Moulders who press optical discs on small injection machines need a swing take-out robot. It reaches into the open mould, takes the fresh disc and its sprue together, hands over the disc outside, then drops the sprue. Hands are too slow and mark the disc. Buyers choose it from a machine builder's catalogue, bolt it beside the press and service it themselves.

It is a mid-priced machine. The builder mills, turns and works sheet metal, cannot laminate composites, and won't pay for large moulds or dies at this volume.

The hall is warm, with oil mist. A 60 mm tie bar runs parallel to the swing axis, 180 mm from it, on the straight line from the axis to the disc in the mould. The press bracket has four M10 screws on 100 x 110 mm and two 8 mm dowels, offset 100 and 40 mm. The controller is given and stands apart; its cables need MIL-DTL-5015 receptacles, one of size 14S and two of 16. Air and vacuum come in 8 mm tubes. The arm must not fall when power fails, and the box's metal parts must be earthed.

| Need | Target |
|---|---|
| Yearly volume | 200 |
| Payload | 0.02 kg: 120 mm disc with 15 mm hole, and sprue |
| Contact on disc | inside 40 mm diameter |
| Swing axis to disc centre | at least 325 mm |
| Swing; straight stroke | at least 100 degrees; 15 mm |
| Room in open mould, stroke included, beyond 200 mm from the axis | 60 mm |
| In, grip and out | 0.7 s, every 4 s, day and night |
| Repeatability at disc | ±0.5 mm |
| Borne without damage | 30 N m in swing; 220 N at the head along the stroke |
| Box, without arm and plugs | 550 x 220 x 200 mm |
| Mass | 28 kg |
| Supply | 230 V, 750 W; air 4.9 bar; vacuum 0.7 bar below the room |

## Design

**Reaching past the tie bar**

The payload is almost nothing. What sizes this robot is speed, and the day the head jams against the mould. 220 N at the head, 362 mm from the axis, tilts the shaft with 80 N m. That and 30 N m of swing are my load cases.

A straight arm would run into the tie bar, which lies on the line to the disc. So the arm is a J that comes round the bar with its hollow side first. At the mould, 100 degrees from the hand-over, its inner edge stays about 88 mm from the bar. I allow 115 degrees of swing for setting up, and at that far end about 44 mm remain. With 120, an overrun would touch the bar in about the last 3 degrees of the shock absorber's stroke; with 115, about 5 mm remain even when it is pressed right in.

The arm must be light and stiff in bending. Beside the bend it is 53.5 mm wide and 20 mm thick, with 1.4 mm faces and sides of 2 to 3.1 mm. A solid aluminium bar as stiff would be about 14 mm thick and weigh 3.5 times as much there. A carbon laminate would suit, but the shop can't make one. I mill two shells from 7075-T6 and bond them on a lip 1 mm wide and 2.5 mm high all round. In the jam that section sees 220 N x 176 mm = 39 N m, or about 29 MPa in bending. The thin place is the tip, where arm and head overlap with 4 mm each. Beside two screw holes and a dowel hole, 20 of its 32 mm remain: 220 N x 45 mm over 20 x 4² / 6 mm³ is 186 MPa, 37 % of the alloy's yield.

**Two motions on one shaft**

The swing drive could ride on a slide, but its motor and gears alone weigh 1.8 kg, and the stroke would have to throw them forward and back for every disc. Instead one 20 mm ball spline shaft does both. Its nut turns it, and a motor behind pushes it through the nut. About 2.6 kg moves. The long nut is ordered for 165 N m of static tilt against the 80.

For 30 N m without gears, a 75 mm frameless motor of 6.3 N m would have to grow to 75 x √(30 / 6.3) = 164 mm. The casing adds 27 mm, which makes 191, and even a box 200 mm high has only 178 free above the base plate. Nearly five times the length would push the box past 550 mm. One planetary stage fits: sun 30, planets 45, fixed ring 120, ratio 1 + 120/30 = 5. At 95 % it gives 10 N m rated and 30 peak. I buy the gears as a ground set. If one planet took the whole peak, its pin would carry 30 N m / 30 mm = 1000 N, and its 8 mm shank 139 MPa.

The rotor is hollow, so the shaft's 15 mm tail runs through it to the stroke motor. That is a tubular linear motor, 70 N rated and 220 peak. A plain air cylinder would be cheaper, but it can't slow down at a taught place just before a soft disc. Two thrust bearings in a cup let the shaft turn while the magnet rod only slides.

An unbalanced arm of about 0.6 kg, centred 0.2 m out, pulls with 1.2 N m. A spring-applied 2 N m brake on the rotor holds 10 N m at the arm. Beyond each end of the swing stands a 16 J shock absorber. At 1260 degrees/s I estimate 8 J in the arm, and the motor can add 30 N m over 10 mm at 45 mm radius, 6.7 J. That is a thin margin, and it leaves out the rotor, which turns five times as fast, and the arm's weight. So 16 J isn't shown to be enough: the energy must be worked out from the masses, and if it is too much, the absorbers must grow or the speed come down.

The shaft lies 39 mm off the box's middle. This leaves a bay of 79 mm beside the casing, where the 56 mm valve manifold fits. With the shaft in the middle, each side would have only 40, or 54 in the widest box allowed.

**Taking hold of a fresh disc**

Three kidney-shaped silicone pads hold the disc and two smaller ones the sprue, each group on its own vacuum. The disc's pads stand 90 degrees apart, because the fourth side is open, with a notch that runs in to the sprue's axis. Their cups have about 280 mm²; at 0.7 bar they pull with 19.6 N. The disc needs about 4 N sideways in the swing, which 0.4 of friction covers.

Release air is regulated to 0.5 bar and joins the disc's line behind its filter, so dirt isn't blown back. The sprue is blown out only once the disc has left.

No electric cable crosses a moving joint. Three 5 mm tubes and one optical fibre leave the box in a free loop, held by a clip and a tie at the box and by a rubber bush in the arm's cap. They run on inside the arm, and the bush keeps the loop's pull off the head.

**Making two hundred a year**

The drive casing is sand cast in A356, since a pattern is affordable and a block would be mostly chips. Flanges and housings are milled or turned from 6061-T6. Carrier and rotor are turned from 42CrMo4. Cover and panels are laser-cut DC01 with simple bends. The cap is printed in PA12, which needs no mould, and the blow nozzle in resin, because its air ways turn corners inside. Pads and bush justify small compression moulds. The base plate is aluminium: in steel it would add 4.5 kg and break the mass limit.

The swing motor slides into the casing from the front, ring gear and output stage are bolted on before it, and the stroke motor behind. One clamp screw, reached through the casing's window, joins the two drives. The whole drive is then lowered onto two dowels. One fits a hole and the other a slot, so the spacing can't bind. With the cover off and the arm at home, both grease nipples can be reached.

**Against the brief**

- Payload: met by calculation at 0.02 kg; the pads' friction is to be tested.
- Contact: met, inside 35 mm diameter.
- Reach, swing, stroke: met, 362 mm, 115 degrees, 20 mm.
- Tie bar: met, at the mould, at the far end of the swing and through the whole stroke of the shock absorber there.
- Room in the mould: met, about 54 mm with disc and stroke.
- Time: to be tested. I expect 0.15 s a swing, 0.06 s a stroke and 0.1 s to grip, so just over 0.5 s. Endurance at one disc every 4 s, above all of the tube loop, is also to be tested.
- Repeatability: to be tested. The teeth and planet bearings leave 0.056 mm at 30 mm radius, which is 0.68 mm at the disc, or ±0.34. At both ends the arm's weight rests them on one flank.
- Jam and swing loads: met by calculation in spline nut, planet pins and arm sections, not shown in the arm's bond, and to be tested. The arm depends on its bond; I estimate that the back shell alone would yield near 155 N. The bond's shear in the jam, twist included, must be worked out before release.
- Box: met, about 494 x 196 x 182 mm over screws and receptacles.
- Mass: met, 24.9 kg.
- Supply: met at the motors' ratings; with the brake and the 24 V parts these come to about 525 W before losses. Short peaks in acceleration are to be tested with the given controller. The air parts suit both pressures.
- Warm hall: not shown. The motors' temperature in the closed box is to be worked out for the hottest hall, which the buyer must name, and then tested.
- Press bracket and tubes: met, four M10 on 100 x 110 mm, two 8 mm dowels offset 100 and 40 mm, and two 8 mm push-in ports.
- Receptacles: met in flange and shell size, missed in the inserts. MIL-DTL-5015 has no inserts with more than 7 contacts for these shells, and the power leads alone need 11: six phases, earth, and two each for brake and thermal protectors. Which inserts do the controller's cables carry? The buyer must say: special ones the receptacles must match, but standard ones must give way to cables that suit my 12 and 14 pins. The fit of the controller's plugs is to be tested.
- Power failure: met, 10 N m against 1.2.
- Earthing: to be tested. Base, cover and both end plates have leads. With 200 V motors inside, screws alone aren't enough for the rest: drive casing and stroke case have earth leads too, and for each other metal part of the box, paint, anodising and blackening are kept off both sides of its joint.
- Volume: the processes suit 200 a year.
- Price: not costed; parts and hours are still to be added up.

Some weak spots stay open. The box is open at its slots, at the corner notch and round the collar, so oil mist gets in. The swing's ball bearings are sealed and the spline nut has a wiper, but nothing seals the coupling's thrust bearings. The box's openings need seals, the coupling a sealing ring and the junction board a coating. The stroke's optical scale couldn't stay open in this hall, so a milled cap closes the stroke cover's end. Each stroke moves about 2.3 cm³ of air there, which passes through a breather with a sintered filter. Whether the scale stays clean behind it is to be tested along with endurance. By estimate, the shock absorbers have about 1 J in hand before the rotor and the arm's weight are counted. One thing I accept: the carrier is reamed through its own spline nut, so the two must be replaced as a pair.

The model that follows doesn't show two changes yet: the seals and the coating against oil mist, and the receptacles' inserts. Both hold up its release, the inserts until the buyer has answered.

design.py (build123d, millimetres) builds the pieces and their assembly, and ends with product, the parts list, where each made piece names the folder of its shop programs. Its other words: bodies: what moves as one, the first standing still; joins: how the copies of a body hold; joints: a tree, each at 0 in the pose drawn; loops: pins that close a linkage; couples: gears, screws, belts and cables; cables: drawn only; order: each copy with the way it comes from, and how far; show: about six seconds of the product at work; stands: false if it is held, hung or bolted down; mounted: what a wall, door or bench holds; planet: wheels on a carrier; in_place: wound, tied or threaded where it sits; yearly: how many are made in a year; spec: the ratings, loads, sizes and flows of such a product; drives: what moves each axis; tools: tool points with their payload; tolerances: datums, sizes and fits that matter, by piece. Part 1 of 5:

FILE: design.py
"""Swing take-out robot for optical discs: a J arm that swings and strokes on one shaft, with its drives and air parts in a box."""

import math
from collections import namedtuple
from functools import cache

from build123d import *

# x runs along the box from the front plate to the connectors. A piece on the shaft has its own z along that x.

# ---------------------------------------------------------------- shop standards
PITCH = {2: 0.4, 2.5: 0.45, 3: 0.5, 4: 0.7, 5: 0.8, 6: 1, 8: 1.25, 9.73: 0.907, 10: 1.5, 12: 1}  # 9.73 is G1/8, 12 is M12 x 1
CLEARANCE = {2: 2.4, 2.5: 2.9, 3: 3.4, 4: 4.5, 5: 5.5, 6: 6.6, 8: 9}
COUNTERBORE = {3: (6, 3.5), 4: (8, 4.5), 5: (10, 5.5)}
COUNTERSINK = 2.24  # head of ISO 10642, in screw diameters
LEAD_IN, FINE_EDGE = 0.5, 0.3
SLIP, CLOSE = 0.04, 0.02  # off the diameter of a pilot, and of one that centres gears or an encoder
PILOT_BAND = "js7"  # the tolerance of a pilot that centres gears
PRESS, SNUG = 0.03, 0.01  # on the diameter of a pressed pin or bush, and of a k5 bearing seat
UNDERSIZE, DOWEL_PLAY = 0.02, 0.02  # of the reamer, for an m6 dowel that only its fit holds, and over size in the piece that it locates
SHIM, CLINCH_HOLE, STUD_HOLE = 0.5, 4.2, 4  # shims are chosen at assembly; holes for an M3 clinch nut and an M4 flush stud
SHEET, BEND_R, RELIEF = 1.5, 1.5, 1.5
UP, DOWN, REAR, FRONT, FAR, NEAR = (0, 0, 1), (0, 0, -1), (1, 0, 0), (-1, 0, 0), (0, 1, 0), (0, -1, 0)

# kind: drill, flat (a flat-bottomed drill), ream, bore (with the boring head), tap, clear, cbore or csink (the last four by screw size); way: into the metal
# run_out: how many pitches the drill goes past a blind thread
Holes = namedtuple("Holes", "kind size at way depth through run_out", defaults=(False, 2))
# at: middle of the leg's outer face; out: the way it faces; leg: outside length
Flange = namedtuple("Flange", "at out width leg")
# A rounded stretch of a round wall's edge. at: the wall's centre, level with the edge; toward: the stretch's middle; side: 1 if the metal lies toward -z
Rounding = namedtuple("Rounding", "at toward radius sweep side")


def polar(r, angle, z=0):
    return (r * math.cos(math.radians(angle)), r * math.sin(math.radians(angle)), z)


def circle_of(count, r, z, start=0):
    return [polar(r, start + k * 360 / count, z) for k in range(count)]


def corners(dx, dy, z, x=0, y=0):
    return [(x + i * dx, y + j * dy, z) for i, j in ((1, 1), (-1, 1), (-1, -1), (1, -1))]


def at_z(points, z):
    return [(p[0], p[1], z) for p in points]


# ---------------------------------------------------------------- the box
BOX_L, BOX_W, BOX_TOP, BOX_R = 480, 192, 180, 29
INNER_Y, INNER_TOP = BOX_W / 2 - SHEET, BOX_TOP - SHEET
AXIS_Y, AXIS_Z = -39, 90
SWING, STROKE = 115, 20
FOOT_X, FOOT_L, FOOT_W, FOOT_T, FOOT_R = 205, 350, 164, 10, 8
FRONT_X, REAR_X = 1, 478  # outer faces of the end plates
BASE_X0, BASE_X1, BASE_T = FRONT_X + SHEET + BEND_R, 468, 10
BASE_TOP = FOOT_T + BASE_T
SWITCH_X, SWITCH_Z, SWITCH_SIZE, SWITCH_FACE_Y = (404.5, 448.5), 71.5, 30, -91
WINDOW_W, WINDOW_H = 32, 31
SLOT_X, SLOT_Z, SLOT_L, SLOT_H = 417, 27.5, 94, 14
NOTCH_X, NOTCH_Y, NOTCH_Z0, NOTCH_Z1, NOTCH_R, NOTCH_HORN_R = 457.5, -66, 99, 147, 8, 3
TRIM_HOLE, TRIM_D = (430, 50), 5
SKIRT_SCREW_X, SKIRT_SCREW_Z = (18.5, 166), 15
TAB_SCREW_X, TAB_SCREW_Z, TAB_W, TAB_LEG = 8.5, 54, 16, 13
BRACKET_SCREW_X, PANEL_SCREW_X, LOW_SCREW_Z, HIGH_SCREW_Z = 363, 470, 27, 140
COVER_M4 = [Holes("clear", 4, [(x, side * BOX_W / 2, SKIRT_SCREW_Z) for x in SKIRT_SCREW_X], (0, -side, 0), SHEET, True) for side in (-1, 1)]
COVER_M3 = [
    Holes("clear", 3, [(TAB_SCREW_X, -BOX_W / 2, TAB_SCREW_Z), (BRACKET_SCREW_X, -BOX_W / 2, LOW_SCREW_Z), (PANEL_SCREW_X, -BOX_W / 2, LOW_SCREW_Z)], FAR, SHEET, True),
    Holes("clear", 3, [(TAB_SCREW_X, BOX_W / 2, TAB_SCREW_Z), (PANEL_SCREW_X, BOX_W / 2, LOW_SCREW_Z), (PANEL_SCREW_X, BOX_W / 2, HIGH_SCREW_Z)], NEAR, SHEET, True),
    Holes("clear", 3, [(TAB_SCREW_X, AXIS_Y, BOX_TOP)], DOWN, SHEET, True),
]
COVER_STUD = Holes("drill", STUD_HOLE, [(120, BOX_W / 2, 56)], NEAR, SHEET, True)

# The end plates lie in their own xy: x across the box, y up
PLATE_GAP, PLATE_CHAMFER, COLLAR_HOLE = 0.3, 4, 100
GROMMET_AT, GROMMET_HOLE, GROMMET_BORE = (-79, 33), 19, 16
FRONT_EARTH_AT = (74, 150)
CLIP_AT = (38, 163)
TOE_W, TOE_LEG, TOE_SCREW_X, TOE_SCREW_Y = 170, 22, 15, 50
FRONT_FLANGES = [
    Flange((AXIS_Y, INNER_TOP), (0, 1), TAB_W, TAB_LEG),
    Flange((-INNER_Y, TAB_SCREW_Z), (-1, 0), TAB_W, TAB_LEG),
    Flange((INNER_Y, TAB_SCREW_Z), (1, 0), TAB_W, TAB_LEG),
    Flange((0, FOOT_T - SHEET), (0, -1), TOE_W, TOE_LEG),
]
FRONT_NUTS = [Holes("drill", CLINCH_HOLE, [(*f.at, TAB_SCREW_X - FRONT_X)], (-f.out[0], -f.out[1], 0), SHEET, True) for f in FRONT_FLANGES[:3]]
FRONT_TOE = Holes("clear", 4, [(y, FOOT_T - SHEET, TOE_SCREW_X - FRONT_X) for y in (-TOE_SCREW_Y, TOE_SCREW_Y)], FAR, SHEET, True)
FRONT_EARTH = Holes("clear", 4, [(*FRONT_EARTH_AT, 0)], UP, SHEET, True)

# Receptacles on the flanges of MIL-DTL-5015 shells 14S and 16: flange, screw pitch, shell, rear barrel; their coupling threads are plain
SHELL_14S, SHELL_16 = (30.2, 23, 22.2, 19), (32.5, 24.6, 25.4, 22)
ENCODER_AT, POWER_AT, SIGNAL_AT = (3, 142), (3, 107), (65, 142)
RECEPTACLES = [(ENCODER_AT, SHELL_14S), (POWER_AT, SHELL_16), (SIGNAL_AT, SHELL_16)]
RECEPTACLE_FLANGE, RECEPTACLE_FRONT, RECEPTACLE_BACK, HARNESS_SLOT = 2.5, 14, 12, 10
PRESSURE_AT, VACUUM_AT, BULKHEAD_THREAD, BULKHEAD_BACK = (40, 112), (40, 77), 16, 18
EARTH_AT, DRAIN_AT, DRAIN_D = (39, 142), (85, 36), 4
NEEDLE_Y, NEEDLE_Z, NEEDLE_SCREW_Y, NEEDLE_SCREW_PITCH, NEEDLE_PORT_PITCH = -55, 122, -61, 14, 18
HEEL_SCREW_X, HEEL_SCREW_Y = 459, (-35, 78)
REAR_FLANGES = [
    Flange((16, BASE_TOP), (0, -1), 140, 26),
    Flange((-INNER_Y, 33), (-1, 0), 22, TAB_LEG),
    Flange((INNER_Y, 85), (1, 0), 126, TAB_LEG),
]
REAR_NUTS = [Holes("drill", CLINCH_HOLE, corners(shell[1] / 2, shell[1] / 2, 0, *at), DOWN, SHEET, True) for at, shell in RECEPTACLES]
REAR_SIDE_NUTS = [
    Holes("drill", CLINCH_HOLE, [(-INNER_Y, LOW_SCREW_Z, PANEL_SCREW_X - REAR_X)], REAR, SHEET, True),
    Holes("drill", CLINCH_HOLE, [(INNER_Y, z, PANEL_SCREW_X - REAR_X) for z in (LOW_SCREW_Z, HIGH_SCREW_Z)], FRONT, SHEET, True),
]
REAR_HEEL = Holes("clear", 4, [(y, BASE_TOP + SHEET, HEEL_SCREW_X - REAR_X) for y in HEEL_SCREW_Y], NEAR, SHEET, True)
REAR_EARTH = Holes("clear", 4, [(*EARTH_AT, 0)], DOWN, SHEET, True)
REAR_NEEDLE = Holes("clear", 2.5, [(NEEDLE_SCREW_Y, NEEDLE_Z + k * NEEDLE_SCREW_PITCH / 2, 0) for k in (-1, 1)], DOWN, SHEET, True)

# Bracket of the vacuum switches and the fibre amplifier
BRACKET_X0, BRACKET_X1, SWITCH_BACK_Y = 353, 464.5, SWITCH_FACE_Y + SWITCH_SIZE
SWITCH_SCREW, SWITCH_PORT_HOLE, SWITCH_LEAD, SWITCH_LEAD_HOLE = 10, 12, 9, 7
AMP_X, AMP_Y, AMP_L, AMP_W, AMP_T, AMP_SCREW_PITCH, AMP_SEAT = 417, -77, 70, 28, 10, 30, 8.6
BRACKET_FLANGES = [
    Flange((BRACKET_SCREW_X, -INNER_Y), (0, -1), 12, TAB_LEG),
    Flange((sum(SWITCH_X) / 2, SWITCH_BACK_Y + SHEET), (0, 1), 76, 67),
]
BRACKET_NUT = Holes("drill", CLINCH_HOLE, [(BRACKET_SCREW_X, -INNER_Y, LOW_SCREW_Z - BASE_TOP)], FAR, SHEET, True)
BRACKET_AMP = Holes("clear", 3, [(AMP_X + k * AMP_SCREW_PITCH / 2, AMP_Y, SHEET) for k in (-1, 1)], DOWN, SHEET, True)
BRACKET_FIX = Holes("clear", 4, [(364, -80, SHEET), (458, -86, SHEET)], DOWN, SHEET, True)
BRACKET_SWITCH = Holes("clear", 3, [(x + k * SWITCH_SCREW, SWITCH_BACK_Y + SHEET, SWITCH_Z - BASE_TOP + k * SWITCH_SCREW) for x in SWITCH_X for k in (-1, 1)], NEAR, SHEET, True)
BRACKET_WAYS = [
    Holes("drill", SWITCH_PORT_HOLE, [(x, SWITCH_BACK_Y + SHEET, SWITCH_Z - BASE_TOP) for x in SWITCH_X], NEAR, SHEET, True),
    Holes("drill", SWITCH_LEAD_HOLE, [(x + SWITCH_LEAD, SWITCH_BACK_Y + SHEET, SWITCH_Z - BASE_TOP - SWITCH_LEAD) for x in SWITCH_X], NEAR, SHEET, True),
]

# ---------------------------------------------------------------- swing drive
# Steps of turned shapes are (diameter, from, to)
SQUARE, SQUARE_R, BOLT_AT, DOWEL_AT, GEAR_PILOT, GEAR_PILOT_L = 108, 10, 44, (44, 32), 100, 2.5
DOWEL_D, DOWEL_L, DOWEL_SEAT = 5, 45, 9
# Sun, planets and ring are one ground set. Each tooth is thinned by BACKLASH, so a mesh has 0.05 and bears 0.07 of centre error
# The carrier is free by 6.5 arcmin; at the mould and at the hand-over the arm's weight keeps it on one flank
MODULE, SUN_TEETH, PLANET_TEETH, PRESSURE_ANGLE, BACKLASH, GEAR_W, NEEDLE_PLAY = 0.8, 30, 45, 20, 0.025, 12, 0.006
RING_TEETH = SUN_TEETH + 2 * PLANET_TEETH
RATIO = 1 + RING_TEETH / SUN_TEETH
ORBIT = MODULE * (SUN_TEETH + PLANET_TEETH) / 2
HOME = 240  # where the stop dog points, from the far side over the top

MAIN_BEARING, MAIN_ABUTMENT = (50, 72, 12), 57  # 7910
HOUSING_X, HOUSING_NOSE, HOUSING_NOSE_L, HOUSING_L, HOUSING_ROOM = 36, 104, 46, 58, 42
MAIN_BEARING_X = HOUSING_X + SHIM  # the pair seats on the housing's shoulder; the shim, under the retainer, takes up the pair's width
RETAINER_T, RETAINER_BORE, RETAINER_SCREW_R = 5, 66, 43
HOUSING_BORE = [(MAIN_BEARING[1], 0, 2 * MAIN_BEARING[2] + SHIM), (RETAINER_BORE, 2 * MAIN_BEARING[2] + SHIM, HOUSING_ROOM), (86, HOUSING_ROOM, HOUSING_L + GEAR_PILOT_L)]
DOG_T, DOG_ANGLE, DOG_REACH = 5, 45, 51
PROXIMITY, SWING_HOME_R, SWING_HOME_CLIP = (23, 8, 7), 43, (38.5, 150)
# A shock absorber stands a degree beyond each end of the swing; its stroke gives 13 degrees to stop in. The arm brings 8 J at full speed, the motor 7 J more
BUFFER_THREAD, BUFFER_L, BUFFER_STROKE, BUFFER_ROD, BUFFER_BUTTON, BUFFER_NUT = 12, 56, 10, 4, (8, 2), (14, 4)
BUFFER_X, BUFFER_R, BUFFER_TIPS = HOUSING_X - 14.5, 45, (-5, -8.75)  # at home, and at the far end, where it stops the arm short of the tie bar
HOLDER_X, HOLDER_SIDES, HOLDER_HALF, HOLDER_R, HOLDER_BITE = HOUSING_X - RETAINER_T, (24, 50), 54, 3, 34  # the holder's z = 0 is its seat on the retainer
HOLDER_T, HOLDER_LUG, HOLDER_LUG_FROM, STOP_PIN, STOP_PIN_L = 9, 19, 36, 8, 30
HOLDER_PINS = Holes("ream", STOP_PIN + DOWEL_PLAY, [polar(RETAINER_SCREW_R, k * 22, -HOLDER_T) for k in (-1, 1)], UP, HOLDER_T, True)
HOLDER_SCREWS = Holes("clear", 5, [polar(RETAINER_SCREW_R, k * 42, -HOLDER_T) for k in (-1, 1)], UP, HOLDER_T, True)
HOLDER_BUFFERS = Holes("tap", BUFFER_THREAD, [(HOLDER_SIDES[1], k * BUFFER_R, BUFFER_X - HOLDER_X) for k in (-1, 1)], FRONT, HOLDER_SIDES[1] - HOLDER_SIDES[0], True)
RETAINER_AT = circle_of(3, RETAINER_SCREW_R, 0, 60)
HOUSING_TAPS = Holes("tap", 5, RETAINER_AT + at_z(HOLDER_SCREWS.at, 0), UP, 13)
HOUSING_PINS = Holes("ream", STOP_PIN - UNDERSIZE, at_z(HOLDER_PINS.at, 0), UP, STOP_PIN_L - HOLDER_T - RETAINER_T + 1)
GREASE_Z = (HOUSING_NOSE_L + HOUSING_L) / 2  # into the gear room: a nipple on top, a relief vent on the far side
HOUSING_GREASE = [Holes("tap", 6, [at], way, (SQUARE - HOUSING_BORE[2][0]) / 2 + 0.5, True) for at, way in (((0, SQUARE / 2, GREASE_Z), NEAR), ((SQUARE / 2, 0, GREASE_Z), FRONT))]
HOUSING_BOLTS = Holes("clear", 6, corners(BOLT_AT, BOLT_AT, HOUSING_NOSE_L), UP, HOUSING_L - HOUSING_NOSE_L, True)
HOUSING_DOWEL = Holes("drill", DOWEL_D + 0.1, [(*DOWEL_AT, HOUSING_L)], DOWN, 8)
RETAINER_OUT, RETAINER_IN = [(HOUSING_NOSE, 0, RETAINER_T)], [(RETAINER_BORE, 0, RETAINER_T)]
RETAINER_SCREWS = Holes("csink", 5, RETAINER_AT, UP, RETAINER_T, True)
RETAINER_WAYS = [Holes("drill", STOP_PIN + 0.2, HOUSING_PINS.at, UP, RETAINER_T, True), Holes("clear", 5, at_z(HOLDER_SCREWS.at, 0), UP, RETAINER_T, True)]
RETAINER_TAP = Holes("tap", 3, [polar(SWING_HOME_R, HOME)], UP, RETAINER_T, True)

RING_X, RING_RECESS = HOUSING_X + HOUSING_L, 3
RING_L, GEAR_X = GEAR_W + 2 * RING_RECESS, RING_X + RING_RECESS
RING_BOLTS = Holes("clear", 6, corners(BOLT_AT, BOLT_AT, 0), UP, RING_L, True)
RING_DOWEL = Holes("drill", DOWEL_D + 0.1, [(*DOWEL_AT, 0)], UP, RING_L, True)

# Ball spline, size 20, with a long nut: its four rows of 22 balls bear 165 N m of tilt, and the stroke's peak at the head brings 80
SPLINE_D, NUT_D, NUT_L, NUT_FLANGE, NUT_FLANGE_T, NUT_SCREW_R, NUT_X = 20, 30, 72, 49, 7, 19, 4
NUT_NOSE_L, NIPPLE_ANGLE = 7, 270  # the flange lies behind the collar's skirt, and its nipple points away from the dog: at home a 15 mm coupler reaches it from above the near side
DOG_X, DOG_HUB = NUT_X + NUT_NOSE_L + NUT_FLANGE_T, NUT_FLANGE
NUT_DOWEL, NUT_DOWEL_L = 4, 20  # two of them take the torque from the carrier to the nut; the carrier is reamed through the flange of its own nut, and the two stay a pair
DOG_SCREWS = Holes("clear", 4, circle_of(4, NUT_SCREW_R, 0, 45), UP, DOG_T, True)
DOG_DOWELS = Holes("drill", NUT_DOWEL + 0.3, circle_of(2, NUT_SCREW_R, 0), UP, DOG_T, True)
CARRIER_X, THRUST_WASHER, LOCKNUT = DOG_X + DOG_T, (10, 24, 1), (50, 1.5, 64, 10)
CARRIER_L = GEAR_X - THRUST_WASHER[2] - CARRIER_X
CARRIER_SHOULDER, CARRIER_FLANGE = MAIN_BEARING_X + 2 * MAIN_BEARING[2] - CARRIER_X, CARRIER_L - 16
CARRIER_OUT = [(LOCKNUT[0], 0, 11.5), (47.5, 11.5, 14.5), (MAIN_BEARING[0], 14.5, CARRIER_SHOULDER), (MAIN_ABUTMENT, CARRIER_SHOULDER, CARRIER_FLANGE), (78, CARRIER_FLANGE, CARRIER_L)]
CARRIER_IN = [(NUT_D, 0, CARRIER_L)]
LOCKNUT_OUT, LOCKNUT_IN = [(LOCKNUT[2], 0, LOCKNUT[3] - 1), (MAIN_ABUTMENT, LOCKNUT[3] - 1, LOCKNUT[3])], [(LOCKNUT[0], 0, LOCKNUT[3])]  # slim enough to lie inside the retainer
LOCKNUT_HOLES = Holes("drill", 3, circle_of(4, MAIN_ABUTMENT / 2, 0), UP, 5)  # for a pin spanner
PIN_SHANK, PIN_SHANK_L, PIN_D, PIN_L = 8, 12, THRUST_WASHER[0], GEAR_W + 2 * THRUST_WASHER[2] + 0.2  # one pin alone bears the peak torque, 1000 N
CARRIER_TAPS = Holes("tap", 4, DOG_SCREWS.at, UP, 11)
CARRIER_DOWELS = Holes("ream", NUT_DOWEL - UNDERSIZE, DOG_DOWELS.at, UP, NUT_DOWEL_L - NUT_FLANGE_T - DOG_T + 1)
CARRIER_PINS = Holes("bore", PIN_SHANK, circle_of(3, ORBIT, CARRIER_L), DOWN, PIN_SHANK_L + 1)
PIN_OUT = [(PIN_SHANK + PRESS, -PIN_SHANK_L, 0), (PIN_D, 0, PIN_L), (16, PIN_L, PIN_L + 2)]
NEEDLE_BEARING = (PIN_D, 14, 10)  # HK1010
PLANET_OUT, PLANET_IN = [(MODULE * (PLANET_TEETH + 2), 0, GEAR_W)], [(NEEDLE_BEARING[1], 0, GEAR_W)]

FRONT_BEARING, REAR_BEARING = (30, 42, 7), (25, 37, 7)  # 6806, 6805
FLANGE_X, FLANGE_L, FLANGE_PILOT_L, STATOR_D, STATOR_SCREW_R = RING_X + RING_L, 11, 2, 75, 41
FRONT_SEAT = FLANGE_L + FLANGE_PILOT_L - FRONT_BEARING[2]
FLANGE_BORE = [(92, -GEAR_PILOT_L, 2), (37, 2, FRONT_SEAT), (FRONT_BEARING[1], FRONT_SEAT, FLANGE_L + FLANGE_PILOT_L)]
FLANGE_BOLTS = Holes("clear", 6, RING_BOLTS.at, UP, FLANGE_L, True)
FLANGE_DOWEL = Holes("drill", DOWEL_D + 0.1, RING_DOWEL.at, UP, FLANGE_L, True)
FLANGE_SCREWS = Holes("cbore", 4, circle_of(4, STATOR_SCREW_R, FLANGE_BORE[0][2], 45), UP, FLANGE_L - FLANGE_BORE[0][2], True)

CASING_X, CASING_L, CASING_D, CASING_WALL, CASING_FILLET, DRAFT = FLANGE_X + FLANGE_L, 175, 102, 5, 2.5, 1.5
CASING_FLANGES, CASING_CHAMFER, CASING_FRONT_BORE, CASING_REAR_BORE, CASING_DROP = (16, 14), 6, 90, 84, AXIS_Z - BASE_TOP
CASING_WINDOW = (63, CASING_L - 16, 47, 9)  # from, to, height and corner at the parting
CASING_FEET, CASING_FOOT_SCREW = (7.5, CASING_L - 6.5), 36
CASING_FRONT_TAPS = Holes("tap", 6, RING_BOLTS.at, UP, CASING_FLANGES[0], True)
CASING_REAR_TAPS = Holes("tap", 6, at_z(RING_BOLTS.at, CASING_L), DOWN, CASING_FLANGES[1], True)
CASING_DOWEL = Holes("ream", DOWEL_D, RING_DOWEL.at, UP, DOWEL_SEAT + 1)
CASING_FOOT_TAPS = Holes("tap", 6, [(k * CASING_FOOT_SCREW, -CASING_DROP, z) for z in CASING_FEET for k in (-1, 1)], FAR, 13)
CASING_FOOT_DOWEL = Holes("ream", 6, [(0, -CASING_DROP, CASING_FEET[0])], FAR, 10)
CASING_EARTH = Holes("tap", 4, [(SQUARE / 2, 20, 7.3)], FRONT, 8)
CASING_SLOT_FLOAT, CASING_SLOT_DEPTH = 0.5, 9  # the front dowel places the casing; the rear one stands in a slot, free each way along the shaft

STATOR_HOUSING_L, STATOR_SHOULDER, STATOR_ROOM, WAVE_SPRING_T, LEAD_R = 60, 39, 48, 1, 32.5
STATOR_HOUSING_OUT = [(CASING_FRONT_BORE - SLIP, 0, 18), (88, 18, STATOR_HOUSING_L)]
STATOR_HOUSING_IN = [(STATOR_D, 0, STATOR_SHOULDER), (73, STATOR_SHOULDER, STATOR_ROOM), (REAR_BEARING[1], STATOR_ROOM, 56), (31, 56, STATOR_HOUSING_L)]
STATOR_OUT, STATOR_IN = [(71, 3, 10), (STATOR_D - SLIP, 10, STATOR_SHOULDER), (71, STATOR_SHOULDER, 46)], [(50, 3, 10), (47, 10, STATOR_SHOULDER), (50, STATOR_SHOULDER, 46)]
BRAKE_X, BRAKE_D, BRAKE_L, BRAKE_SCREW_R, BRAKE_PILOT_L = CASING_X + STATOR_HOUSING_L, 56, 18, 24, 2.5
ENCODER_X, ENCODER_L, ENCODER_PILOT, ENCODER_HUB, ENCODER_HUB_Z, ENCODER_SCREW_Z = BRAKE_X + BRAKE_L, 10, (40, 1.5), 27, (0.5, 15), 12.5
STATOR_HOUSING_TAPS = Holes("tap", 4, at_z(FLANGE_SCREWS.at, 0), UP, 10)
STATOR_HOUSING_BRAKE = Holes("tap", 3, circle_of(3, BRAKE_SCREW_R, STATOR_HOUSING_L, 60), DOWN, 8)
STATOR_HOUSING_LEAD = Holes("drill", 7.5, [(LEAD_R, 0, STATOR_HOUSING_L)], DOWN, STATOR_HOUSING_L - STATOR_ROOM, True)

SUN_X, SUN_W, SUN_SHANK, SUN_SHANK_L, SUN_BORE, SEAL = GEAR_X, GEAR_W + 1, 21, 10, 17, (15, 21, 3)
ROTOR_X, ROTOR_BORE, ROTOR_TAIL, ROTOR_FLAT, ENCODER_SEAT, ENCODER_FLAT, MAGNET_D, MAGNET_L = SUN_X + SUN_W, 16.5, 22, 10.2, 20, 9.5, 46, 33
ROTOR_COLLAR, ROTOR_MAGNETS, ROTOR_SHOULDER = (CASING_X + z - ROTOR_X for z in (FLANGE_PILOT_L, 8, STATOR_ROOM))
ROTOR_STEP, ROTOR_L = (ENCODER_X + z - ROTOR_X for z in ENCODER_HUB_Z)
ROTOR_OUT = [
    (28, 0, ROTOR_COLLAR - FRONT_BEARING[2]),
    (FRONT_BEARING[0] + SNUG, ROTOR_COLLAR - FRONT_BEARING[2], ROTOR_COLLAR),
    (33.5, ROTOR_COLLAR, ROTOR_MAGNETS),
    (30, ROTOR_MAGNETS, ROTOR_MAGNETS + MAGNET_L),
    (28, ROTOR_MAGNETS + MAGNET_L, ROTOR_SHOULDER),
    (REAR_BEARING[0] + SNUG, ROTOR_SHOULDER, ROTOR_SHOULDER + REAR_BEARING[2] + 1),
    (ROTOR_TAIL - SLIP, ROTOR_SHOULDER + REAR_BEARING[2] + 1, ROTOR_STEP),
    (ENCODER_SEAT - CLOSE, ROTOR_STEP, ROTOR_L),
]
ROTOR_IN = [(SUN_SHANK, 0, SUN_SHANK_L + SEAL[2] + 0.5), (ROTOR_BORE, SUN_SHANK_L + SEAL[2] + 0.5, ROTOR_L)]
ROTOR_FLATS = [(ROTOR_FLAT, BRAKE_X - ROTOR_X), (ENCODER_FLAT, ROTOR_STEP + 8)]  # from the axis, from where on: for the brake's hub, and for the encoder's set screw

# ---------------------------------------------------------------- stroke drive
THRUST_BEARING = (15, 28, 9)  # 51102
CUP_X, CUP_D, CUP_WALL, CUP_SEAT, CUP_ROOM, SEAT_DEPTH = 250, 48, 3, 28.1, 31, 3.5  # the still washers sit in seats, the turning ones have room
DISC_T, LID_T, LID_SCREW_R = 3, 10.5, 19
DISC_X = CUP_X + CUP_WALL + SHIM + THRUST_BEARING[2]
CUP_L = CUP_WALL + SHIM + 2 * THRUST_BEARING[2] + DISC_T
CUP_OUT, CUP_IN = [(CUP_D, 0, CUP_L)], [(17, 0, CUP_WALL), (CUP_SEAT, CUP_WALL, CUP_WALL + SHIM + SEAT_DEPTH), (CUP_ROOM, CUP_WALL + SHIM + SEAT_DEPTH, CUP_L)]
CUP_TAPS = Holes("tap", 4, circle_of(4, LID_SCREW_R, CUP_L, 45), DOWN, 12)
# The disc's slit stem stands out of the cup and is clamped on the shaft's tail, so the coupling is built and shimmed on the bench
TAIL_PILOT, TAIL_PILOT_L, STEM_L, STEM_SLIT, DISC_L, DISC_BORE = 12, 13, 23.5, (1.5, 16), 6, 9
CLAMP, CLAMP_SCREW_AT = (THRUST_BEARING[0], 34, 10), (4.5, 12)
DISC_OUT = [(THRUST_BEARING[0], -STEM_L, 0), (26, 0, DISC_T), (THRUST_BEARING[0], DISC_T, DISC_L)]
DISC_IN = [(TAIL_PILOT, -STEM_L, TAIL_PILOT_L - STEM_L), (DISC_BORE, TAIL_PILOT_L - STEM_L, DISC_L)]
# The rod's end bottoms in the lid, and its shoulder stands free; the thread begins deep in the rod, so that the screw has length to stretch
LID_X, ROD_D, ROD_END, ROD_END_L, ROD_SEAT, ROD_RELIEF = CUP_X + CUP_L, 12, 10, 8, 7.5, 6
ROD_BUSH, LID_LOCK_Z = (ROD_D, 14, 15), 6.5
# A hardened m6 pin keeps the rod from turning. It runs in a slotted bush: 0.08 of play across once that is pressed in, and 1 each way toward the rod
GUIDE_R, GUIDE_D, GUIDE_L, GUIDE_PLAY, GUIDE_FLOAT, EAR_D = 32, 6, 55, 0.15, 1, 16
GUIDE_SEAT, GUIDE_PRESS, GUIDE_BUSH_L, GUIDE_RIM = 10, 0.06, 10, (13, 1.5)
LID_SCREWS = Holes("cbore", 4, at_z(CUP_TAPS.at, LID_T), DOWN, LID_T, True)
LID_BORE = Holes("bore", ROD_END, [(0, 0, LID_T)], DOWN, ROD_SEAT)
LID_ROD_SCREW = Holes("clear", 5, [(0, 0, 0)], UP, LID_T, True)  # it carries the pull; the lock screw only clocks the rod
LID_LOCK = Holes("tap", 5, [(CUP_D / 2, 0, LID_LOCK_Z)], FRONT, (CUP_D - ROD_END) / 2 + 1, True)

STROKE_X, END_T, END_SPIGOT_L, END_NOSE, END_NOSE_L, END_PILOT_L = CASING_X + CASING_L, 6, 3, 24, 7, 2
COIL_D, COIL_BORE, COIL_L, COIL_Z, CASE, CASE_R, CASE_L, CASE_SCREW = 56, 37, 66, 2.5, 64, 5, 73, 25
CASE_IN = [(COIL_D, 0, COIL_Z + COIL_L), (52, COIL_Z + COIL_L, CASE_L)]
COIL_LEAD_Z, CASE_SLOT = 15, 8  # the slot is open to the end that the coil goes in by
CASE_X, TAIL_T, TAIL_BOSS, TAIL_BOSS_R, TAIL_BOSS_L = STROKE_X + END_T, 8, 24, 2, 65
MOVER_D, MOVER_L, CUSHION, CUSHION_GAP, STROKE_HOME_R = 36, 44, (15, 30, 2), 0.5, 18  # the cushions end the stroke: all else is 3 or more away
# An optical head reads a scale on the rod's tail, inside the cover's boss and 50 behind the magnets; the scale runs 6 past the stroke at each end
SCALE_RUN_OUT, SCALE_FLAT, PICKUP_NOSE, PICKUP_SCREW_PITCH, PICKUP_BODY = 6, 5, 7, 24, (32, 14, 9)
PICKUP_Z = ROD_BUSH[2] - END_PILOT_L + STROKE + 6.5 + SCALE_RUN_OUT
END_BOLTS = Holes("clear", 6, corners(BOLT_AT, BOLT_AT, END_T), DOWN, END_T, True)
END_SCREWS = Holes("csink", 4, corners(CASE_SCREW, CASE_SCREW, -END_SPIGOT_L), UP, END_SPIGOT_L + END_T, True)
END_BORES = [
    Holes("ream", ROD_BUSH[1], [(0, 0, -END_NOSE_L)], UP, END_NOSE_L + END_T + END_PILOT_L, True),
    Holes("ream", GUIDE_D - UNDERSIZE, [(0, -GUIDE_R, -END_SPIGOT_L)], UP, END_SPIGOT_L + END_T, True),
]
END_TAP = Holes("tap", 3, [(0, STROKE_HOME_R, -END_SPIGOT_L)], UP, 7)
CASE_TAPS = [Holes("tap", 4, corners(CASE_SCREW, CASE_SCREW, z), way, 14) for z, way in ((0, UP), (CASE_L, DOWN))]
TAIL_SCREWS = Holes("clear", 4, corners(CASE_SCREW, CASE_SCREW, TAIL_T), DOWN, TAIL_T, True)
TAIL_BORE = Holes("ream", ROD_BUSH[1], [(0, 0, TAIL_T + TAIL_BOSS_L)], DOWN, TAIL_T + TAIL_BOSS_L + END_PILOT_L, True)
TAIL_WALL = (TAIL_BOSS - ROD_BUSH[1]) / 2 + 1
TAIL_PORT = Holes("drill", PICKUP_NOSE + 0.1, [(0, TAIL_BOSS / 2, PICKUP_Z)], NEAR, TAIL_WALL, True)
TAIL_PICKUP = Holes("tap", 3, [(0, TAIL_BOSS / 2, PICKUP_Z + k * PICKUP_SCREW_PITCH / 2) for k in (-1, 1)], NEAR, TAIL_WALL, True)
# A cap keeps oil mist off the scale; the rod's end has room in it, and its air passes through a breather
SCALE_CAP_T, SCALE_CAP_ROOM, SCALE_CAP_AT = 8, 3, [(k * 8.5, k * 8.5) for k in (-1, 1)]
TAIL_CAP = Holes("tap", 3, at_z(SCALE_CAP_AT, TAIL_T + TAIL_BOSS_L), DOWN, 7)
SCALE_CAP_SCREWS = Holes("clear", 3, at_z(SCALE_CAP_AT, SCALE_CAP_T), DOWN, SCALE_CAP_T, True)
SCALE_CAP_TAP = Holes("tap", 5, [(0, 0, SCALE_CAP_T)], DOWN, SCALE_CAP_T - SCALE_CAP_ROOM, True)

# The drives' leads end in sockets on a bracket on the stroke case: x from the case's front end, y from its middle, z from its top
# The plugs' noses: width, height and place of the key. Each is too wide, too high or keyed wrongly for every socket but its own
COIL_PLUG, MOTOR_PLUG, BRAKE_PLUG, ENCODER_PLUG, PICKUP_PLUG = (19, 5.4, -5), (14, 9.6, 3.5), (5.6, 9.6, -1.5), (15, 7, 3), (15, 7, -3)
SOCKET_WALL, SOCKET_BACK, SOCKET_FRONT, PLUG_NOSE_L, PLUG_GRIP_L, BARB, SOCKET_Z = 1.2, 15.5, 6, 10, 10, 0.6, 14.5
SOCKETS = [(0, COIL_PLUG), (49, MOTOR_PLUG), (64.5, BRAKE_PLUG), (81, ENCODER_PLUG)]  # coil, stator, brake, encoder
SHELF_X, SHELF_Y, SHELF_LEG, SHELF_NOTCH = (6, 70), (-30, 93), 27, (32, 12)
SHELF_FLANGE = Flange((SHELF_X[1], sum(SHELF_Y) / 2), (1, 0), SHELF_Y[1] - SHELF_Y[0], SHELF_LEG)
SHELF_FIX = Holes("clear", 4, [(45, k * 22, SHEET) for k in (-1, 1)], DOWN, SHEET, True)
SHELF_CLIP = Holes("clear", 4, [(13, 63, SHEET)], DOWN, SHEET, True)
CASE_SHELF = Holes("tap", 4, [(y, CASE / 2, x) for x, y, _ in SHELF_FIX.at], NEAR, 8)
CASE_EARTH = Holes("tap", 4, [(-CASE / 2, -22, 38)], REAR, 8)

# ---------------------------------------------------------------- hub, arm and cap: x and y from the shaft's axis, z as the box's x
HUB_X, HUB_D, HUB_WEB, HUB_L, HUB_BOSS, HUB_BOSS_L, HUB_SCREW_R = -5, 84, 6, 11.5, 30, 19, 20.5
SEAT_D, TAPER, DRAW_UP = 17, 0.1, 1
KEY_W, KEY_L, KEY_FLOOR, KEYWAY_TO = 5, 20, 6.2, 11.5  # DIN 6885
HUB_OUT = [(HUB_BOSS - SLIP, -HUB_BOSS_L, 0), (HUB_D, 0, HUB_L)]
HUB_IN = [((SEAT_D, SEAT_D + TAPER * (HUB_BOSS_L + HUB_WEB)), -HUB_BOSS_L, HUB_WEB), (78, HUB_WEB, HUB_L)]
HUB_TAPS = Holes("tap", 5, circle_of(4, HUB_SCREW_R, 0, 45), UP, HUB_WEB, True)
HUB_DOWEL = Holes("ream", 4 - UNDERSIZE, [polar(HUB_SCREW_R, 180)], UP, HUB_WEB, True)
END_WASHER_T = 6
END_WASHER_OUT, END_WASHER_IN = [(26, 0, END_WASHER_T)], [(CLEARANCE[8], 0, END_WASHER_T)]
INSERT_L, INSERT_D, INSERT_RIM, INSERT_RIM_T, INSERT_FLOOR, BOND = 25, 56, 60, 3, 10, 0.1
ROOT_X, ROOT_T = HUB_X - INSERT_L, INSERT_L - 0.5  # the collar bears on the insert alone
INSERT_OUT = [(INSERT_RIM, 0, INSERT_RIM_T), (INSERT_D, INSERT_RIM_T, INSERT_L)]
INSERT_IN = [(51, 0, INSERT_L - INSERT_FLOOR), (HUB_BOSS, INSERT_L - INSERT_FLOOR, INSERT_L)]
INSERT_SCREWS = Holes("clear", 5, at_z(HUB_TAPS.at, INSERT_L - INSERT_FLOOR), UP, INSERT_FLOOR, True)
INSERT_DOWEL = Holes("drill", 4.05, at_z(HUB_DOWEL.at, INSERT_L - INSERT_FLOOR), UP, INSERT_FLOOR, True)

TIP_X, TIP_T, LAP_T = -28.5, 8, 4
PARTING, FRONT_HALF, BACK_HALF = TIP_X + LAP_T, 1, -1  # the two shells meet in the plane of the head's lap
# The wall under each face, row by row as far as the tubes' way out; the front one is thick at the root, for the cap's screws
ARM_WALLS = [2, 2, 2, 2.2, 2.4, 2.4, 2.2, 2, 1.8, 1.5, 1.4, 1.6, 2.5]
ROOT_WALLS = [5, 4.4, 3.2, 2.5]
ARM_SIDE, LIP_W, LIP_H, LAP_PLAY, LAP_R, SLEEVE_D = 2, 1, 2.5, 0.2, 2.5, 61
TIP_POCKET = ((-174.7, 282), 107, 50, 25, 2.7)  # in both halves: middle, heading, length, width, depth
# Sections of the arm: x, y, heading, width, thickness, front face, corner radius
ARM_ROWS = [
    (0, 0, 0, 94, ROOT_T, ROOT_X, 8),
    (-31, 0, 0, 95, ROOT_T, ROOT_X, 8),
    (-62, 0, 1, 96, ROOT_T, ROOT_X, 8),
    (-94, 2, 11, 95, ROOT_T, ROOT_X, 8.5),
    (-124, 11.5, 26, 90, ROOT_T, ROOT_X, 9),
    (-150.5, 29, 39, 82, 24, ROOT_X, 9),
    (-172, 52, 53, 73.5, 23.5, -30.5, 9),
    (-187, 79, 67, 66, 23, -31.5, 8.5),
    (-196, 109, 78, 61, 22, -32.5, 8),
    (-200.5, 140, 85, 57, 21, -33.5, 7.5),
    (-201, 171.5, 92, 53.5, 20, -34, 7),
    (-198, 202.5, 99, 48, 18.5, -33.5, 6),
    (-191.5, 233, 105, 42.5, 16.5, -33, 5),
    (-182.5, 263, 108, 38, 12.5, -31, 3),
    (-173, 291.5, 108, 35.5, TIP_T, TIP_X, 0.6),
]
SEAM_X, TIP_TOP, TIP_KNEE, TIP_CORNER, LAP_X, LAP_Y = -149.5, 348.5, 308, -170.5, -162, 316.5
ARM_MOUTH = (-71, 62, 28)  # the tubes' way in under the cap: middle, length, width
EXIT_AT, EXIT_HEADING = (-193.5, 222), 106
EXIT_TIP, EXIT_R, EXIT_L, EXIT_FLARE = 13.5, (19, 7), 45, 30  # the teardrop that they come out of
EXIT_FLOOR, EXIT_BLEND = TIP_X - 0.1, (-32.3, 60)  # its flare runs out into the arm's face: from where, and at what angle
# Both edges that the tubes pass are rounded: the underside of the teardrop's lip, and the sill where the room ends
EDGE_R, EDGE_CUTTER, EDGE_STEP = 1.5, 6, 0.05
LAST_ROW = ARM_ROWS[len(ARM_WALLS) - 1]
LIP_AT = [a + b for a, b in zip(EXIT_AT, polar(EXIT_TIP + EXIT_R[1], 180 - EXIT_HEADING))]
LIP_EDGE = Rounding((*LIP_AT, LAST_ROW[5] + ARM_WALLS[-1] + EDGE_STEP), -EXIT_HEADING, 8.9, 180, FRONT_HALF)
SILL_EDGE = Rounding((*LAST_ROW[:2], EXIT_FLOOR - EDGE_STEP), 70, LAST_ROW[3] / 2 - ARM_SIDE - BOND - LIP_W - EDGE_STEP, 38, BACK_HALF)
ROW_AT, ROW_PITCH, ROW_ANGLE = (-156.8, 331.3), 10, 93  # the holes in the tip
ROW = [(ROW_AT[0] + polar(k * ROW_PITCH, ROW_ANGLE)[0], ROW_AT[1] + polar(k * ROW_PITCH, ROW_ANGLE)[1]) for k in (1, 0, -1, -2)]
TIP_SCREWS = Holes("clear", 4, at_z(ROW[0:3:2], TIP_X + TIP_T), DOWN, TIP_T, True)
TIP_HOLES = [Holes("ream", 3 + DOWEL_PLAY, at_z(ROW[1:2], TIP_X + TIP_T), DOWN, TIP_T, True), Holes("drill", 3.2, at_z(ROW[3:], TIP_X + TIP_T), DOWN, TIP_T, True)]  # the first takes the head's dowel
TIP_DOWEL = Holes("ream", 2.5 + DOWEL_PLAY, [(-152.5, 345.5, PARTING)], UP, 2.8)  # a second dowel, blind on both sides, sets the head's angle
CAP_R, CAP_TAIL_R, CAP_TAIL, CAP_RIM, CAP_STEP, CAP_H, CAP_WALL, CAP_NOSE = 39, 26.5, 90, 6, 4, 34, 2.5, 28
CAP_SCREWS, CAP_POCKET, CAP_FLOOR = [(-18, k * 29.5) for k in (-1, 1)], 11, 3
CAP_TAPS = Holes("tap", 3, at_z(CAP_SCREWS, ROOT_X), UP, PARTING - ROOT_X, True)
TUBE, FIBRE = 5, 1.3
BUNDLE = [polar(0.6 * TUBE, a)[:2] for a in (90, 210, 330)] + [(0, -3.3)]  # disc, sprue, blow, fibre
# A rubber bush, sunk in the nose, anchors the loop: a tie draws it tight round tubes and fibre
NOSE_SEAT, NOSE_FLOOR, NOSE_BUSH, NOSE_BUSH_L, NOSE_TWIST = 27, 2, 16, 8, 30
NOSE_FLANGE, NOSE_KEYS, NOSE_PRESS, NOSE_GRIP = (22, 2), (19, 3), 0.4, 0.2  # inside the cap its flange takes the pull, and two keys the twist

# ---------------------------------------------------------------- head: x from the sprue's axis to the neck, z = 0 on the pads' side
HEAD_AT, HEAD_ANGLE, HEAD_T, BACK_T = (-112, 344.5), 196, 7, 1
HEAD_FORK, HEAD_SHOULDER, HEAD_NECK, NOTCH_W = [(-6.5, 2.2), (-9.5, 7), (-9.5, 15), (-7.5, 17)], (9.5, 17), (27, 8.2), 4.4
NECK_R, THROAT, THROAT_R = 10, (-145, 327.5), 11
DISC_PAD = (13.5, 19, 8, 3.8, 9, 2.2, 5)  # radius, half angle, width, foot, height, holes, the beads' seats
SPRUE_PAD = (4.8, 30, 4.4, 2.6, 7.5, 1.4, 3.5)
DISC_PADS, SPRUE_PADS, PAD_FOOT, PAD_LIP, PAD_CUP, PAD_GRIP = (-90, 0, 90), (-75, 75), 2.4, 0.7, 0.8, 0.4
PAD_LEDGE, BEAD_GRIP = 1.2, 0.2  # a bead at each end of a pad's foot snaps behind this ledge
CHANNEL_W, SPRUE_CHANNEL_W, CHANNEL_DEPTH, BANJO_X, BANJO, PROBE_X, PROBE_D = 2, 1.5, 1.6, 30.5, (9.5, 8.5, 7), 8, 1
PORT_AT, PORT_DEPTH, NOZZLE_SCREWS = 0.45, 4.5, [(-0.5, k * 9) for k in (-1, 1)]
EDGE_ANGLE = math.degrees(math.atan2(HEAD_SHOULDER[1] - HEAD_NECK[1], HEAD_NECK[0] - HEAD_SHOULDER[0]))
PORT_WAY = polar(-1, 90 - EDGE_ANGLE)
PORT = (*(a + PORT_AT * (b - a) for a, b in zip(HEAD_SHOULDER, HEAD_NECK)), HEAD_T / 2)
PORT_END = tuple(p + (PORT_DEPTH + 0.5) * w for p, w in zip(PORT[:2], PORT_WAY))
BAR_L, BAR_W, BAR_H, BAR_BEVEL, BAR_FACETS, BAR_FACET_ANGLE = 27.5, 9, 7, 1.5, (15, 7), 60
NOZZLE_T, NOZZLE_PORT, NOZZLE_WAY = 8.5, (9, 13.5), 232

NOZZLE_OUTLINE = [(-9.5, 4), (-6.5, 2.2), (0, 2.2), (0, -2.2), (-4.5, -2.2), (-7, -4), (-7, -10.5), (-4, -13), (3, -13), (6.5, -9), (6.5, 3), (12.4, 10.8), (5.6, 16.2), (3, 13), (-6.5, 13), (-9.5, 11)]

# ---------------------------------------------------------------- air parts and board
MANIFOLD_X, MANIFOLD_Y, MANIFOLD_L, MANIFOLD_W, MANIFOLD_H = 236, 62, 90, 56, 26
GALLERY_Y, GALLERY_Z, GALLERY_D, UPPER_LANE, LOWER_LANE, LANE_D, VALVE_PORT = 14, 9, 6.5, 19, 7.5, 4.2, 3.5
VALVE, VALVE_SCREW, VALVE_DECK, GAUGE_X = (15, 46, 42), (4.2, 19.5), 14, 9
VALVES = [(24, -1), (40, 1), (56, -1), (72, 1)]  # disc vacuum, disc release, sprue vacuum, sprue blow; -1 draws on the vacuum gallery
MANIFOLD_FIX = Holes("clear", 4, [(6, -23, MANIFOLD_H), (MANIFOLD_L - 5.5, 23.5, MANIFOLD_H)], DOWN, MANIFOLD_H, True)
MANIFOLD_VALVES = Holes("tap", 3, [(x + k * VALVE_SCREW[0], k * VALVE_SCREW[1], MANIFOLD_H) for x, _ in VALVES for k in (-1, 1)], DOWN, 7.5)
MANIFOLD_SUPPLY = Holes("tap", 9.73, [(MANIFOLD_L, k * GALLERY_Y, GALLERY_Z) for k in (-1, 1)], FRONT, 8)
MANIFOLD_OUTLETS = Holes("tap", 5, [(0, 0, z) for z in (UPPER_LANE, LOWER_LANE)], REAR, 5.5)
MANIFOLD_TAPS = Holes("tap", 5, [(MANIFOLD_L, 0, z) for z in (UPPER_LANE, LOWER_LANE)], FRONT, 5.5)
MANIFOLD_GAUGE = Holes("tap", 5, [(GAUGE_X, 0, MANIFOLD_H)], DOWN, 5)
REGULATOR_T, REGULATOR_NOSE = 10, 15
MANIFOLD_RELEASE = Holes("tap", 5, [(VALVES[1][0], -MANIFOLD_W / 2, UPPER_LANE)], FAR, 5)  # the release air has a way of its own, past filter and switch
MANIFOLD_WAYS = [
    Holes("drill", GALLERY_D, MANIFOLD_SUPPLY.at[:1], FRONT, MANIFOLD_L - VALVES[0][0] + 2),
    Holes("drill", GALLERY_D, MANIFOLD_SUPPLY.at[1:], FRONT, MANIFOLD_L - VALVES[1][0] + 2),
    Holes("drill", LANE_D, MANIFOLD_OUTLETS.at[:1], REAR, VALVES[0][0] + 2),
    Holes("drill", VALVE_PORT, MANIFOLD_RELEASE.at, FAR, MANIFOLD_W / 2 + 2),
    Holes("drill", LANE_D, MANIFOLD_OUTLETS.at[1:], REAR, MANIFOLD_L / 2 + 1),
    Holes("drill", LANE_D, MANIFOLD_TAPS.at[:1], FRONT, MANIFOLD_L - VALVES[3][0] + 2),
    Holes("drill", LANE_D, MANIFOLD_TAPS.at[1:], FRONT, MANIFOLD_L / 2 + 1),
    Holes("drill", VALVE_PORT, [(x, side * GALLERY_Y, MANIFOLD_H) for x, side in VALVES], DOWN, MANIFOLD_H - GALLERY_Z),
    Holes("drill", VALVE_PORT, [(VALVES[k][0], 0, MANIFOLD_H) for k in (0, 1, 3)], DOWN, MANIFOLD_H - UPPER_LANE),
    Holes("drill", VALVE_PORT, [(VALVES[2][0], 0, MANIFOLD_H)], DOWN, MANIFOLD_H - LOWER_LANE),
]
FILTER_X, FILTER_Y, FILTER_D, FILTER_L, FILTER_RISE = 145, (48, 76), 18, 66, 14
BOARD_AT, BOARD_L, BOARD_W, BOARD_T, BOARD_R, BOARD_HOLE, SPACER_L, PLUG_H = (418, -6), 60, 80, 1.6, 3, 3.2, 8, 10
BOARD_HOLES = [*corners(BOARD_L / 2 - 4, BOARD_W / 2 - 4, BOARD_T)[:2], (8, 4 - BOARD_W / 2, BOARD_T)]
VALVE_SOCKETS = [(-15 + 10 * k, 33) for k in range(4)]
SENSOR_SOCKETS = [(-23, -24 + 12 * k) for k in range(5)]
SIGNAL_SOCKET, SIGNAL_PINS, XH_PITCH = (23, 0), 12, 2.5
SPACERS = [(BOARD_AT[0] + x, BOARD_AT[1] + y, BASE_TOP) for x, y, _ in BOARD_HOLES]
BASE_EARTHS = [(440, 80, 180), (32, FRONT_EARTH_AT[0], 180), (50, 84, 0), (100, 35.5, 0), (316, -80, 0)]  # place and way of the lugs: from the receptacle, to the front plate, to the cover, to the drive casing, to the stroke case
TUBE_CLIP_AT, SPRING_CLIP_L = (11.5, GROMMET_AT[0]), 14

CASING_BOLTS = [(CASING_X + z, AXIS_Y + x, 0) for x, _, z in CASING_FOOT_TAPS.at]
FOOT_CASING = Holes("csink", 6, CASING_BOLTS, UP, FOOT_T, True)
FOOT_SCREWS = Holes("csink", 6, corners(FOOT_L / 2 - 35, FOOT_W / 2 - 14, 0, FOOT_X), UP, FOOT_T, True)
MOUNT_X, MOUNT_DX, MOUNT_DY, MOUNT_DOWEL_Y = CASING_X + CASING_L / 2, 50, 55, 20  # four M10 and two dowels for the bracket on the press
FOOT_MOUNT = [
    Holes("tap", 10, corners(MOUNT_DX, MOUNT_DY, 0, MOUNT_X), UP, FOOT_T, True),
    Holes("ream", 8, [(MOUNT_X + k * MOUNT_DX, k * MOUNT_DOWEL_Y, 0) for k in (-1, 1)], UP, FOOT_T, True),
]
BASE_HOLES = [
    Holes("clear", 6, at_z(CASING_BOLTS, BASE_TOP), DOWN, BASE_T, True),
    Holes("ream", 6, [(CASING_X + z, AXIS_Y, BASE_TOP) for z in CASING_FEET], DOWN, BASE_T, True),
    Holes("tap", 6, at_z(FOOT_SCREWS.at, BASE_TOP), DOWN, BASE_T, True),
    Holes("tap", 4, at_z([
        *[(TOE_SCREW_X, y) for y, _, _ in FRONT_TOE.at], *[(HEEL_SCREW_X, y) for y in HEEL_SCREW_Y], *BRACKET_FIX.at, *BASE_EARTHS, TUBE_CLIP_AT,
        *[(MANIFOLD_X + x, MANIFOLD_Y + y) for x, y, _ in MANIFOLD_FIX.at], *[(FILTER_X, y) for y in FILTER_Y]], BASE_TOP), DOWN, BASE_T, True),
    Holes("tap", 3, at_z(SPACERS + BRACKET_AMP.at, BASE_TOP), DOWN, BASE_T, True),
]
BASE_SIDES = [Holes("tap", 4, [(x, side * INNER_Y, SKIRT_SCREW_Z) for x in SKIRT_SCREW_X], (0, -side, 0), 9) for side in (-1, 1)]


# ---------------------------------------------------------------- features that many pieces share
HANGING, STANDING = (Align.CENTER, Align.CENTER, Align.MAX), (Align.CENTER, Align.CENTER, Align.MIN)


def mouths(holes, sunk=0):
    """A place at each hole's mouth, with z pointing out of it."""
    way = Vector(holes.way)
    return [Plane(Vector(p) + way * sunk, z_dir=-way).location for p in holes.at]


def seats(holes):
    """Where the screws of these holes bear."""
    return mouths(holes, COUNTERBORE[holes.size][1] if holes.kind == "cbore" else 0)


def drill(*tables):
    for h in tables:
        with Locations(*mouths(h)):
            Cylinder((h.size if h.kind in ("drill", "flat", "ream", "bore", "tap") else CLEARANCE[h.size]) / 2, h.depth, align=HANGING, mode=Mode.SUBTRACT)
            if h.kind == "tap" and not h.through:
                Cylinder((h.size - PITCH[h.size]) / 2, h.depth + h.run_out * PITCH[h.size], align=HANGING, mode=Mode.SUBTRACT)
            if h.kind == "cbore":
                Cylinder(COUNTERBORE[h.size][0] / 2, COUNTERBORE[h.size][1], align=HANGING, mode=Mode.SUBTRACT)
            if h.kind == "csink":
                Cone(h.size / 2, COUNTERSINK * h.size / 2, (COUNTERSINK - 1) * h.size / 2, align=HANGING, mode=Mode.SUBTRACT)


def contour(steps, edge=LEAD_IN, inside=False):
    """Radius and height along turned steps, with a chamfer on each corner that stands out; a taper has two diameters."""
    side, points = -1 if inside else 1, []
    ends = [d if isinstance(d, tuple) else (d, d) for d, _, _ in steps]
    for k, ((d0, d1), (_, z0, z1)) in enumerate(zip(ends, steps)):
        rise = [side * (d - ends[n][n < k]) / 2 if 0 <= n < len(steps) else math.inf for d, n in ((d0, k - 1), (d1, k + 1))]
        (c0, c1), lean = (min(edge, r) if r > 0 else 0 for r in rise), (d1 - d0) / 2 / (z1 - z0)
        points += [(d0 / 2 - side * c0, z0), (d0 / 2 + lean * c0, z0 + c0), (d1 / 2 - lean * c1, z1 - c1), (d1 / 2 - side * c1, z1)]
    return [p for k, p in enumerate(points) if k == 0 or math.dist(p, points[k - 1]) > 1e-6]


def turn(outer, inner=None, edge=LEAD_IN):
    bore = contour(inner, edge, True) if inner else [(0, outer[0][1]), (0, outer[-1][2])]
    with BuildSketch(Plane.XZ, mode=Mode.PRIVATE) as section:
        Polygon(*contour(outer, edge), *reversed(bore), align=None)
    revolve(section.sketch, Axis.Z)


def bore(steps):
    with BuildSketch(Plane.XZ, mode=Mode.PRIVATE) as section:
        Polygon((0, steps[0][1]), *contour(steps, inside=True), (0, steps[-1][2]), align=None)
    revolve(section.sketch, Axis.Z, mode=Mode.SUBTRACT)


def spigot(d, root, tip):
    """A round pilot on a face, with a lead-in at its tip."""
    lead = math.copysign(LEAD_IN, tip - root)
    with BuildSketch(Plane.XZ, mode=Mode.PRIVATE) as section:
        Polygon((0, root), (d / 2, root), (d / 2, tip - lead), (d / 2 - LEAD_IN, tip), (0, tip), align=None)
    revolve(section.sketch, Axis.Z)


def square_outline(size, corner, z=0):
    with BuildSketch(Plane.XY.offset(z), mode=Mode.PRIVATE) as outline:
        RectangleRounded(size, size, corner)
    return outline.sketch


def square_plate(size, corner, z0, z1):
    extrude(square_outline(size, corner, z0), z1 - z0)


def reliefs(flanges):
    """What a sheet's flat face gives up at its bends: each bend's zone, and a slit on both sides of it."""
    with BuildSketch() as zones:
        for f in flanges:
            with Locations(Location(f.at, math.degrees(math.atan2(f.out[1], f.out[0])))):
                Rectangle(2 * (BEND_R + SHEET), f.width)
                with Locations(*[(0, k * (f.width + RELIEF) / 2) for k in (-1, 1)]):
                    SlotOverall(2 * (BEND_R + SHEET + RELIEF), RELIEF)
    return zones.sketch


def fold(flanges, up=1):
    """Adds each flange to a sheet whose outer face is z = 0."""
    for f in flanges:
        out = Vector(*f.out, 0)
        with BuildSketch(Plane(f.at, x_dir=out, z_dir=out.cross(Vector(0, 0, up))), mode=Mode.PRIVATE) as section:
            with Locations((-BEND_R - SHEET, BEND_R + SHEET)):
                Circle(BEND_R + SHEET)
                Circle(BEND_R, mode=Mode.SUBTRACT)
                Rectangle(f.leg, f.leg, align=(Align.MIN, Align.MAX), mode=Mode.INTERSECT)
            with Locations((0, BEND_R + SHEET)):
                Rectangle(SHEET, f.leg - BEND_R - SHEET, align=(Align.MAX, Align.MIN))
        extrude(section.sketch, f.width / 2, both=True)


def flank(teeth, root, tip, backlash):
    """Radius and half angle at the root, middle and tip of an involute tooth."""
    pitch, alpha = MODULE * teeth / 2, math.radians(PRESSURE_ANGLE)
    base, involute = pitch * math.cos(alpha), lambda a: math.tan(a) - a
    half = lambda r: math.degrees((math.pi * MODULE / 2 - backlash) / 2 / pitch + involute(alpha) - involute(math.acos(min(base / r, 1))))
    return [(pitch + h * MODULE, half(pitch + h * MODULE)) for h in (-root, 0, tip)]


@cache
def gear_outline(teeth, root=1.25, tip=1, backlash=BACKLASH):
    """A tooth lies on +x."""
    rising, step, edges = flank(teeth, root, tip, backlash), 360 / teeth, []
    for a in (k * step for k in range(teeth)):
        up, down = [polar(r, a - h) for r, h in rising], [polar(r, a + h) for r, h in reversed(rising)]
        edges += [Edge.make_three_point_arc(*up), Edge.make_line(up[2], down[0]), Edge.make_three_point_arc(*down), Edge.make_line(down[2], polar(rising[0][0], a + step - rising[0][1]))]
    return Face(Wire(edges))


def cut_teeth(teeth, width):
    with BuildSketch(mode=Mode.PRIVATE) as gaps:
        Circle(MODULE * (teeth + 4) / 2)
        add(gear_outline(teeth, tip=1.1), mode=Mode.SUBTRACT)
    extrude(gaps.sketch, width, mode=Mode.SUBTRACT)
